**Kick-off: flexible KF40 vacuum hose**

Builders of vacuum equipment need a short flexible hose between a roughing pump and a chamber, valve or foreline. It takes up misalignment and thermal growth and keeps the pump's vibration off the tool. We expect to sell 3,000 a year at a middle price.

**It must fit**
- A KF40 flange to ISO 2861 at each end: 55 mm rim, 3 mm thick at its edge, with a 15 degree back; recess 41.2 mm across and 2.5 mm deep; behind that a neck of at most 44.5 mm, to at least 8 mm from the face.
- The customer's own 16 mm wide clamps, and centring rings with a 3.9 mm web and a 5 mm FKM O-ring.
- Existing pipework: 210 ± 2 mm from face to face.
- Panel openings cut for the flange, so nothing may be wider than the rim.

**It must do**
- Keep a clear bore of at least 35 mm.
- Shorten by 15 mm, 20,000 times, and lengthen by 5 mm for fitting.
- Bend 60 degrees from straight and back, 2,000 times. Full bend and full stroke never come together.
- Have an axial spring rate of at most 15 N/mm, for vibration.
- Load the anchored ports with no more than 300 N along the hose, in either direction.
- Weigh no more than 300 g, as it may hang from a light valve.

**Conditions**
- Vacuum to 1e-7 mbar inside, with 1 bar outside. There is no overpressure inside.
- Helium leak rate below 1e-8 mbar l/s, proved on every hose.
- Use from -10 to 120 °C, including bakeout at 120 °C.
- Dry air, nitrogen, argon and helium.
- An inside that can be washed, with no trapped pockets.

Materials, processes and suppliers are open.

# The design

**What the hose has to survive**

1. **Vacuum pulls the ends together.** It acts on the mean diameter of the flexible part. With folds from 42 to 53 mm that is 47.5 mm, so the pull is π/4 × 47.5² × 0.1013 = 180 N. The anchored ports carry it.

2. **Movement is shared between the folds.** I rate the hose to shorten by 19 mm, lengthen by 8 mm and bend 80 degrees, each on its own. That leaves a margin over the brief. With 25 folds, an 80 degree bend tilts each one by 3.2 degrees and moves its crest by 26.5 × 0.056 = 1.5 mm.

**Choosing the flexible wall**

3. **Metal, not rubber or plastic.** A polymer hose with a 35 mm bore could have a 10 mm wall inside the 55 mm limit. It would still let helium through and give off gas during bakeout. Stainless steel 304 suits the dry gases and welds to a flange of the same steel.

4. **A formed bellows, not a stack of welded discs.** Welded discs are softer, but each fold needs a seam inside and another outside. Twenty-five folds would mean about 50 ring welds, each a possible leak. A formed tube needs one lengthwise seam and two end welds, which suits a middle price.

5. **No braid.** A braid stops a hose from stretching under inside pressure. Here the pressure shortens it, so a braid would only add mass and width.

6. **Bellows sizes.** The wall is a single ply of 0.15 mm. Twenty-five folds at 6.4 mm pitch make 160 mm, and 25 mm of flange at each end brings the hose to 210 mm. The folds also act as rings that stiffen the thin wall against collapse.

7. **The root diameter costs softness.** Our rule against sideways squirm allows an unguided bellows four bores of length at full stretch: (160 + 8) / 4 = 42 mm. With a 52 mm crest the folds would be 5 mm deep, and I estimate their spring rate at 17 N/mm, 2 N/mm above the target.
   - A 40 mm root would make them 6 mm deep. Stiffness falls roughly with the cube of depth, so the rate would be about 17 × (5/6)³ = 10 N/mm. But the stretched length would be 4.2 bores.
   - A 54 mm crest would also give 6 mm. The cup around the bellows' end would then reach 55 mm, with nothing left for run-out in the panel opening.
   - So the crest is 53 mm on the 42 mm root, and the cup 54 mm. The folds are 5.5 mm deep, for a rate of about 17 × (5/5.5)³ = 13 N/mm. A sample must confirm both rate and mass.

**Joining foil to a solid flange**

8. **Weld from the bore.** An outside weld would leave the lap between bellows and flange open to the vacuum, as a trapped pocket. Welding from inside puts that lap on the air side.

9. **The bellows ends in half a crest.** This cuff is formed in the same die stroke as the folds. It is 53 mm outside, with its edge turned in to 51 mm. The flange bells out into a cup with a 53.1 mm socket, which centres the cuff, and a lip on which the edge rests.

10. **The lip is thin enough to melt with the foil.** A solid shoulder would draw the heat away from a 0.15 mm edge. The lip is 0.4 mm thick, and a groove 0.7 mm wide and 0.5 mm deep in front of it keeps the heat there. No filler is needed.

11. **The beam needs a clear path.** The joint lies at 25.5 mm radius, 25 mm behind the face. A beam 31 degrees off the radius leaves the face 25 / tan 31° - 25.5 = 16.1 mm beyond the axis, inside the mouth. The bore opens from 39.6 to 41 mm and then into a 30 degree dish, so that the beam clears the near wall.

**Keeping the clamp away from the folds**

12. **Neck and collar.** Half the clamp's width less half the ring's web is 8 - 1.95, so the clamp reaches about 6 mm behind the face. The 44.5 mm neck runs to 12.5 mm, which leaves space to fit it. The neck then flares to a 54.5 mm collar. This stands proud of the 54 mm cup and the 53 mm crests, so a clamp that slips back along the neck meets solid steel first.

13. **A groove behind the collar saves mass.** It is 4.5 mm wide, down to 46 mm diameter. Left solid to the cup's diameter, each flange would gain about 20 g and the hose would reach about 315 g.

**Making 3,000 a year**

- **Flanges, 6,000:** turned from thick-walled tube. Face, recess, rim and taper are cut in one chucking, so they run true to each other. Cup, socket and lip follow in soft jaws. The sealing face is turned to Ra 0.8 µm. The corners in recess and socket keep a 0.1 mm tool radius.
- **Bellows, 3,000:** annealed strip is rolled, seam welded and hydroformed in split dies that close axially. This asks for an even pitch and moderate folds; the outside is 1.26 times the inside.
- **Bought parts:** none are built in. Caps and bags are for shipping. Clamps, centring rings and O-rings are the customer's.

**Putting it together**

1. Gauge the cuffs and sockets; degrease all three pieces.
2. Hold one flange by its rim, with its mouth free.
3. Push the cuff into the socket until its edge meets the lip. The 20 degree lead-in guides it.
4. Clamp the cuff down with a split copper chill in the first gap. Tack it, then laser weld all round through the flange's mouth, with argon inside and out.
5. Set the second flange on the other end, coaxial and parallel, and weld it likewise.
6. Inspect both welds, passivate and clean, then test with helium. Cap and bag.

**Check against the brief**

| Target | Verdict |
|---|---|
| KF40 interfaces | Met: 55, 3, 41.2 and 2.5 mm, 15 degrees; neck 44.5 mm to 12.5 mm |
| Length 210 ± 2 mm | 210 mm as drawn; ± 2 mm isn't shown until the bellows has a length tolerance; gauge after welding |
| No wider than the rim | Met: the collar is widest behind it, at 54.5 mm |
| Bore at least 35 mm | Met: 39.6 mm in the flanges, 42 mm in the bellows |
| Shorten 15 mm, 20,000 times | To be tested; estimate 40,000 at 19 mm |
| Lengthen 5 mm | Rated 8 mm; to be tested |
| Bend 60 degrees, 2,000 times | To be tested; estimate 3,000 at 80 degrees |
| Spring rate at most 15 N/mm | To be tested on a sample; estimate 17 × (5/5.5)³ = 13 N/mm |
| Port load at most 300 N | To be tested; estimate 180 + 5 × 13 = 245 N pull when stretched under vacuum; 15 × 13 = 195 N push when shortened and vented; the full rated 8 and 19 mm would give 284 and 247 N |
| Mass at most 300 g | Not yet shown: about 275 g by estimate, only 8% under; work out the foil's mass from the fold profile, then weigh a sample |
| 1e-7 mbar inside, 1 bar outside | Designed for 1e-8 mbar; to be tested |
| Leak below 1e-8 mbar l/s | To be tested on every hose, to 1e-9 |
| -10 to 120 °C, with bakeout | Rated -20 to 150 °C with FKM seals; to be tested |
| Dry gases | Met by 304; wet halogens would pit the foil |
| Washable, no trapped pockets | Met: the laps are on the air side; folds and relief grooves are open but need an ultrasonic bath |
| Middle price | Not costed |

**Weak spots**

- Bending right across, 80 degrees each way, may leave only about 150 cycles. Swings from side to side should stay within 40 degrees each way.
- The end welds are stressed nearly as much as the folds, so sharp bends next to a flange must be avoided. Whether they last as long as the folds is open: their fatigue life must be worked out before release, as well as tested.
- The hose has no stops. The pipework must limit its travel and prevent twisting.
- Large movements leave a set, and a dented bellows means a new hose.

design.py (build123d, millimetres) builds the pieces and their assembly, and ends with product, the parts list, where each made piece names the folder of its shop programs. Its other words: bodies: what moves as one, the first standing still; joins: how the copies of a body hold; joints: a tree, each at 0 in the pose drawn; flexible: thin and springy; springs: their two ends; order: each copy with the way it comes from, and how far; show: about six seconds of the product at work; stands: false if it is held, hung or bolted down; mounted: what a wall, door or bench holds; flexes: a piece that bends as the hinge; yearly: how many are made in a year; spec: the ratings, loads, sizes and flows of such a product; turn: leaves its place by turning; tolerances: datums, sizes and fits that matter, by piece.

FILE: design.py
"""KF40 flexible vacuum hose: a hydroformed stainless bellows welded between two turned flanges."""

from math import radians, tan

from build123d import *


STEEL = "stainless steel 304"

# KF40 face to ISO 2861: the recess takes the centering ring, the tapered back takes the clamp
RIM_D = 55
RIM_T = 3
TAPER = 15
RECESS_D = 41.2
RECESS_DEPTH = 2.5
NECK_D = 44.5  # the most that the clamp takes

# Flange: the neck flares to a collar that shields the first fold
BORE_D = 39.6
BORE_END = 19  # at a step of 45 degrees
NECK_END = 12.5
FLARE = 45
COLLAR_D = 54.5
COLLAR_END = 18.5
COLLAR_R = 0.5
WAIST_R = 0.5
EDGE_BREAK = 0.2
CORNER_R = 0.1  # in recess and socket

# Weld cup: behind the collar the flange bells out to half a fold, which takes the bellows' cuff
GAP_D = 46  # the round groove between collar and cup
CUP_D = 54  # a socket's wall over the crests
CUP_START = 23
CUP_R = 1
CUP_BREAK = 0.1
SEAT = 25  # the cuff's turned-in edge lies on the weld lip here
SOCKET_DEPTH, PLAY = 1.2, 0.1
LEAD_IN, LEAD_ANGLE = 0.4, 20  # at the socket's mouth
LIP_T = 0.4  # under 3 plies, so that it melts with the cuff's edge
RELIEF_D, RELIEF_W = 52, 0.7  # the groove that keeps the heat in the lip
THROAT_D, THROAT, DISH = 41, 21.5, 30  # the bore opens out, so that beam and eye reach the lip through the mouth

# Bellows: ring folds; at each end half a crest is the cuff, with its edge turned in
LENGTH = 210  # face to face
CREST_D = 53  # the crests are flat on top, not round; 1 mm less would make the hose too stiff
ROOT_D = 42  # a quarter of the stretched length, so that it needs no guide against squirm
FOLDS = 25  # 26 crests, with the two in the cups
PLY = 0.15
TURN_IN = 1

# Rated movements, each on its own: the pipework limits them, the hose has no stops
SHORTEN = 19  # 11% of the length between the collars, 40,000 times
LENGTHEN = 8
BEND = 80  # a radius of 115 mm, 3,000 times from straight and back; right across from side to side only 150 times
SWING = 40  # from side to side
CELSIUS = [-20, 150]  # with FKM seals

NECK_START = RIM_T + (RIM_D - NECK_D) / 2 * tan(radians(TAPER))
FLARE_END = NECK_END + (COLLAR_D - NECK_D) / 2 / tan(radians(FLARE))
GAP_R = (CUP_START - COLLAR_END) / 2
FLANGE_L = SEAT + SOCKET_DEPTH
SOCKET_D = CREST_D + PLAY
MOUTH_D = SOCKET_D + 2 * LEAD_IN * tan(radians(LEAD_ANGLE))
LIP_D = CREST_D - 2 * TURN_IN
STEP_END = BORE_END + (THROAT_D - BORE_D) / 2
DISH_END = THROAT + (LIP_D - THROAT_D) / 2 * tan(radians(DISH))
BELLOWS_L = LENGTH - 2 * SEAT
SWING_RISE = BELLOWS_L * (1 - radians(SWING / 2) / tan(radians(SWING / 2)))  # keeps the bent hose at its length


def make_flange():
    """The sealing face lies on z = 0."""
    with BuildPart() as flange:
        with BuildSketch(Plane.XZ) as section:
            Polygon(
                (BORE_D / 2, RECESS_DEPTH), (RECESS_D / 2, RECESS_DEPTH), (RECESS_D / 2, 0),  # recess
                (RIM_D / 2, 0), (RIM_D / 2, RIM_T),  # rim
                (NECK_D / 2, NECK_START), (NECK_D / 2, NECK_END),  # neck
                (COLLAR_D / 2, FLARE_END), (COLLAR_D / 2, COLLAR_END),  # collar
                (CUP_D / 2, COLLAR_END), (CUP_D / 2, FLANGE_L),  # cup
                (MOUTH_D / 2, FLANGE_L), (SOCKET_D / 2, FLANGE_L - LEAD_IN), (SOCKET_D / 2, SEAT), (LIP_D / 2, SEAT),  # socket
                (LIP_D / 2, DISH_END), (THROAT_D / 2, THROAT), (THROAT_D / 2, STEP_END), (BORE_D / 2, BORE_END),  # dish and throat
                align=None,
            )
            with Locations((GAP_D / 2, COLLAR_END)):
                SlotOverall(COLLAR_D - GAP_D, 2 * GAP_R, align=Align.MIN, mode=Mode.SUBTRACT)
            with Locations((RELIEF_D / 2, SEAT - LIP_T)):
                Rectangle(RELIEF_D / 2, RELIEF_W, align=Align.MAX, mode=Mode.SUBTRACT)

            def corners(diameter):
                return section.vertices().filter_by(lambda v: abs(2 * v.X - diameter) < 0.01).sort_by(Axis.Y)

            fillet(corners(NECK_D), WAIST_R)
            fillet(corners(COLLAR_D).last, COLLAR_R)
            fillet(corners(CUP_D).first, CUP_R)
            chamfer(corners(CUP_D).last, CUP_BREAK)
            fillet([corners(RECESS_D).last, corners(SOCKET_D).first], CORNER_R)
            chamfer([corners(RIM_D).first, corners(RECESS_D).first, corners(BORE_D).first], EDGE_BREAK)
            fillet(corners(RIM_D).last, EDGE_BREAK)
        revolve(axis=Axis.Z)
    return flange.part


def make_bellows():
    """The envelope of the folds, from root to crest and from seat to seat."""
    with BuildPart() as bellows:
        with BuildSketch():
            Circle(CREST_D / 2)
            Circle(ROOT_D / 2, mode=Mode.SUBTRACT)
        extrude(amount=BELLOWS_L)
    return bellows.part


if __name__ == "__main__":
    flange, bellows = make_flange(), make_bellows()
    assembly = Compound(children=[
        Location((0, 0, 0)) * flange,  # Flange-1
        Location((0, 0, SEAT)) * bellows,  # Bellows-1
        Location((0, 0, LENGTH), (180, 0, 0)) * flange,  # Flange-2
    ])

product = {
    "name": "KF40 stainless flexible bellows hose",
    "yearly": 3000,
    "pieces": {
        "Flange": {"folder": "flange", "material": STEEL, "finish": "stainless steel"},
        "Bellows": {"folder": "bellows", "material": STEEL, "finish": "stainless steel", "flexible": True},
    },
    "bodies": {"fixed end": ["Flange-1", "Bellows-1"], "free end": ["Flange-2"]},
    # A split copper chill in the first gap holds each cuff on its seat; a laser, through the flange's mouth, melts lip and edge together all round
    # The lap lies on the air side of the weld, and every hose is helium tested to 1e-9 mbar l/s
    "joins": [["Bellows-1", "Flange-1", "weld"], ["Bellows-1", "Flange-2", "weld"]],
    "joints": [{"name": "flex", "type": "turn-slide", "on": "fixed end", "moves": "free end", "flexes": "Bellows-1",
                "at": [0, 0, LENGTH / 2], "axis": [0, 0, 1], "about": [0, 1, 0],
                "range": {"slide": [-SHORTEN, LENGTHEN], "turn": [-BEND, BEND]}}],
    # Unloaded as drawn; it springs back from small movements only, and keeps a set after large ones
    "springs": [{"copy": "Bellows-1", "from": ["fixed end", [0, 0, SEAT]], "to": ["free end", [0, 0, LENGTH - SEAT]]}],
    "order": [
        {"put": ["Flange-1"]},
        {"put": ["Bellows-1"], "from": [0, 0, 1], "travel": 20},
        {"put": ["Flange-2"], "from": [0, 0, 1], "travel": 20},
    ],
    "show": [
        {"move": {"flex.slide": -SHORTEN}, "seconds": 0.8},
        {"move": {"flex.slide": LENGTHEN}, "seconds": 1},
        {"move": {"flex.slide": SWING_RISE, "flex.turn": SWING}, "seconds": 1.5},
        {"move": {"flex.turn": -SWING}, "seconds": 2},
        {"move": {"flex.slide": 0, "flex.turn": 0}, "seconds": 0.8},
    ],
    "stands": False,  # clamped in use, though it can stand on a flange
    "mounted": ["Flange-1"],  # once in place Flange-2 is clamped too, and the ports carry the vacuum's pull of 180 N
    "spec": {
        "size": [RIM_D, RIM_D, LENGTH],
        "grams": 275,
        "mates": [["Flange-1", "KF40 flange", [0, 0, 0], [0, 0, -1]], ["Flange-2", "KF40 flange", [0, 0, LENGTH], [0, 0, 1]]],
        "vacuum": ["Flange-1", "Bellows-1", "Flange-2"],
        "wetted": ["Flange-1", "Bellows-1", "Flange-2"],
        "meets": ["air", "N2", "Ar", "He"],
        "mbar": 1e-8,
        "bar": 1,  # acts from outside; there is no rating for overpressure inside
        "bake_c": CELSIUS[1],
        "range_c": CELSIUS,
        "celsius": CELSIUS,
        "flows": [{"of": "air", "bar": 1, "in": [0, 0, LENGTH - 1], "out": [0, 0, 1], "bore": BORE_D}],  # absolute, either way
    },
    "tolerances": {"Flange": {
        "general": "ISO 2768-mK",
        "datums": [[(RIM_D + RECESS_D) / 4, 0, 0], [RECESS_D / 2, 0, RECESS_DEPTH / 2]],
        "features": [
            {"at": [(RIM_D + RECESS_D) / 4, 0, 0], "place": 0.05, "ra": 0.8},  # flatness of the sealing face
            {"at": [RECESS_D / 2, 0, RECESS_DEPTH / 2], "size": "H10"},
            {"at": [RIM_D / 2, 0, RIM_T / 2], "size": "h11"},
            {"at": [NECK_D / 2, 0, (NECK_START + NECK_END) / 2], "size": "h11"},
            {"at": [SOCKET_D / 2, 0, (SEAT + FLANGE_L) / 2], "size": "H8"},
            *({"at": [(LIP_D + RELIEF_D) / 4, 0, z], "place": 0.05} for z in (SEAT - LIP_T, SEAT)),  # both faces of the weld lip
        ],
    }},
}
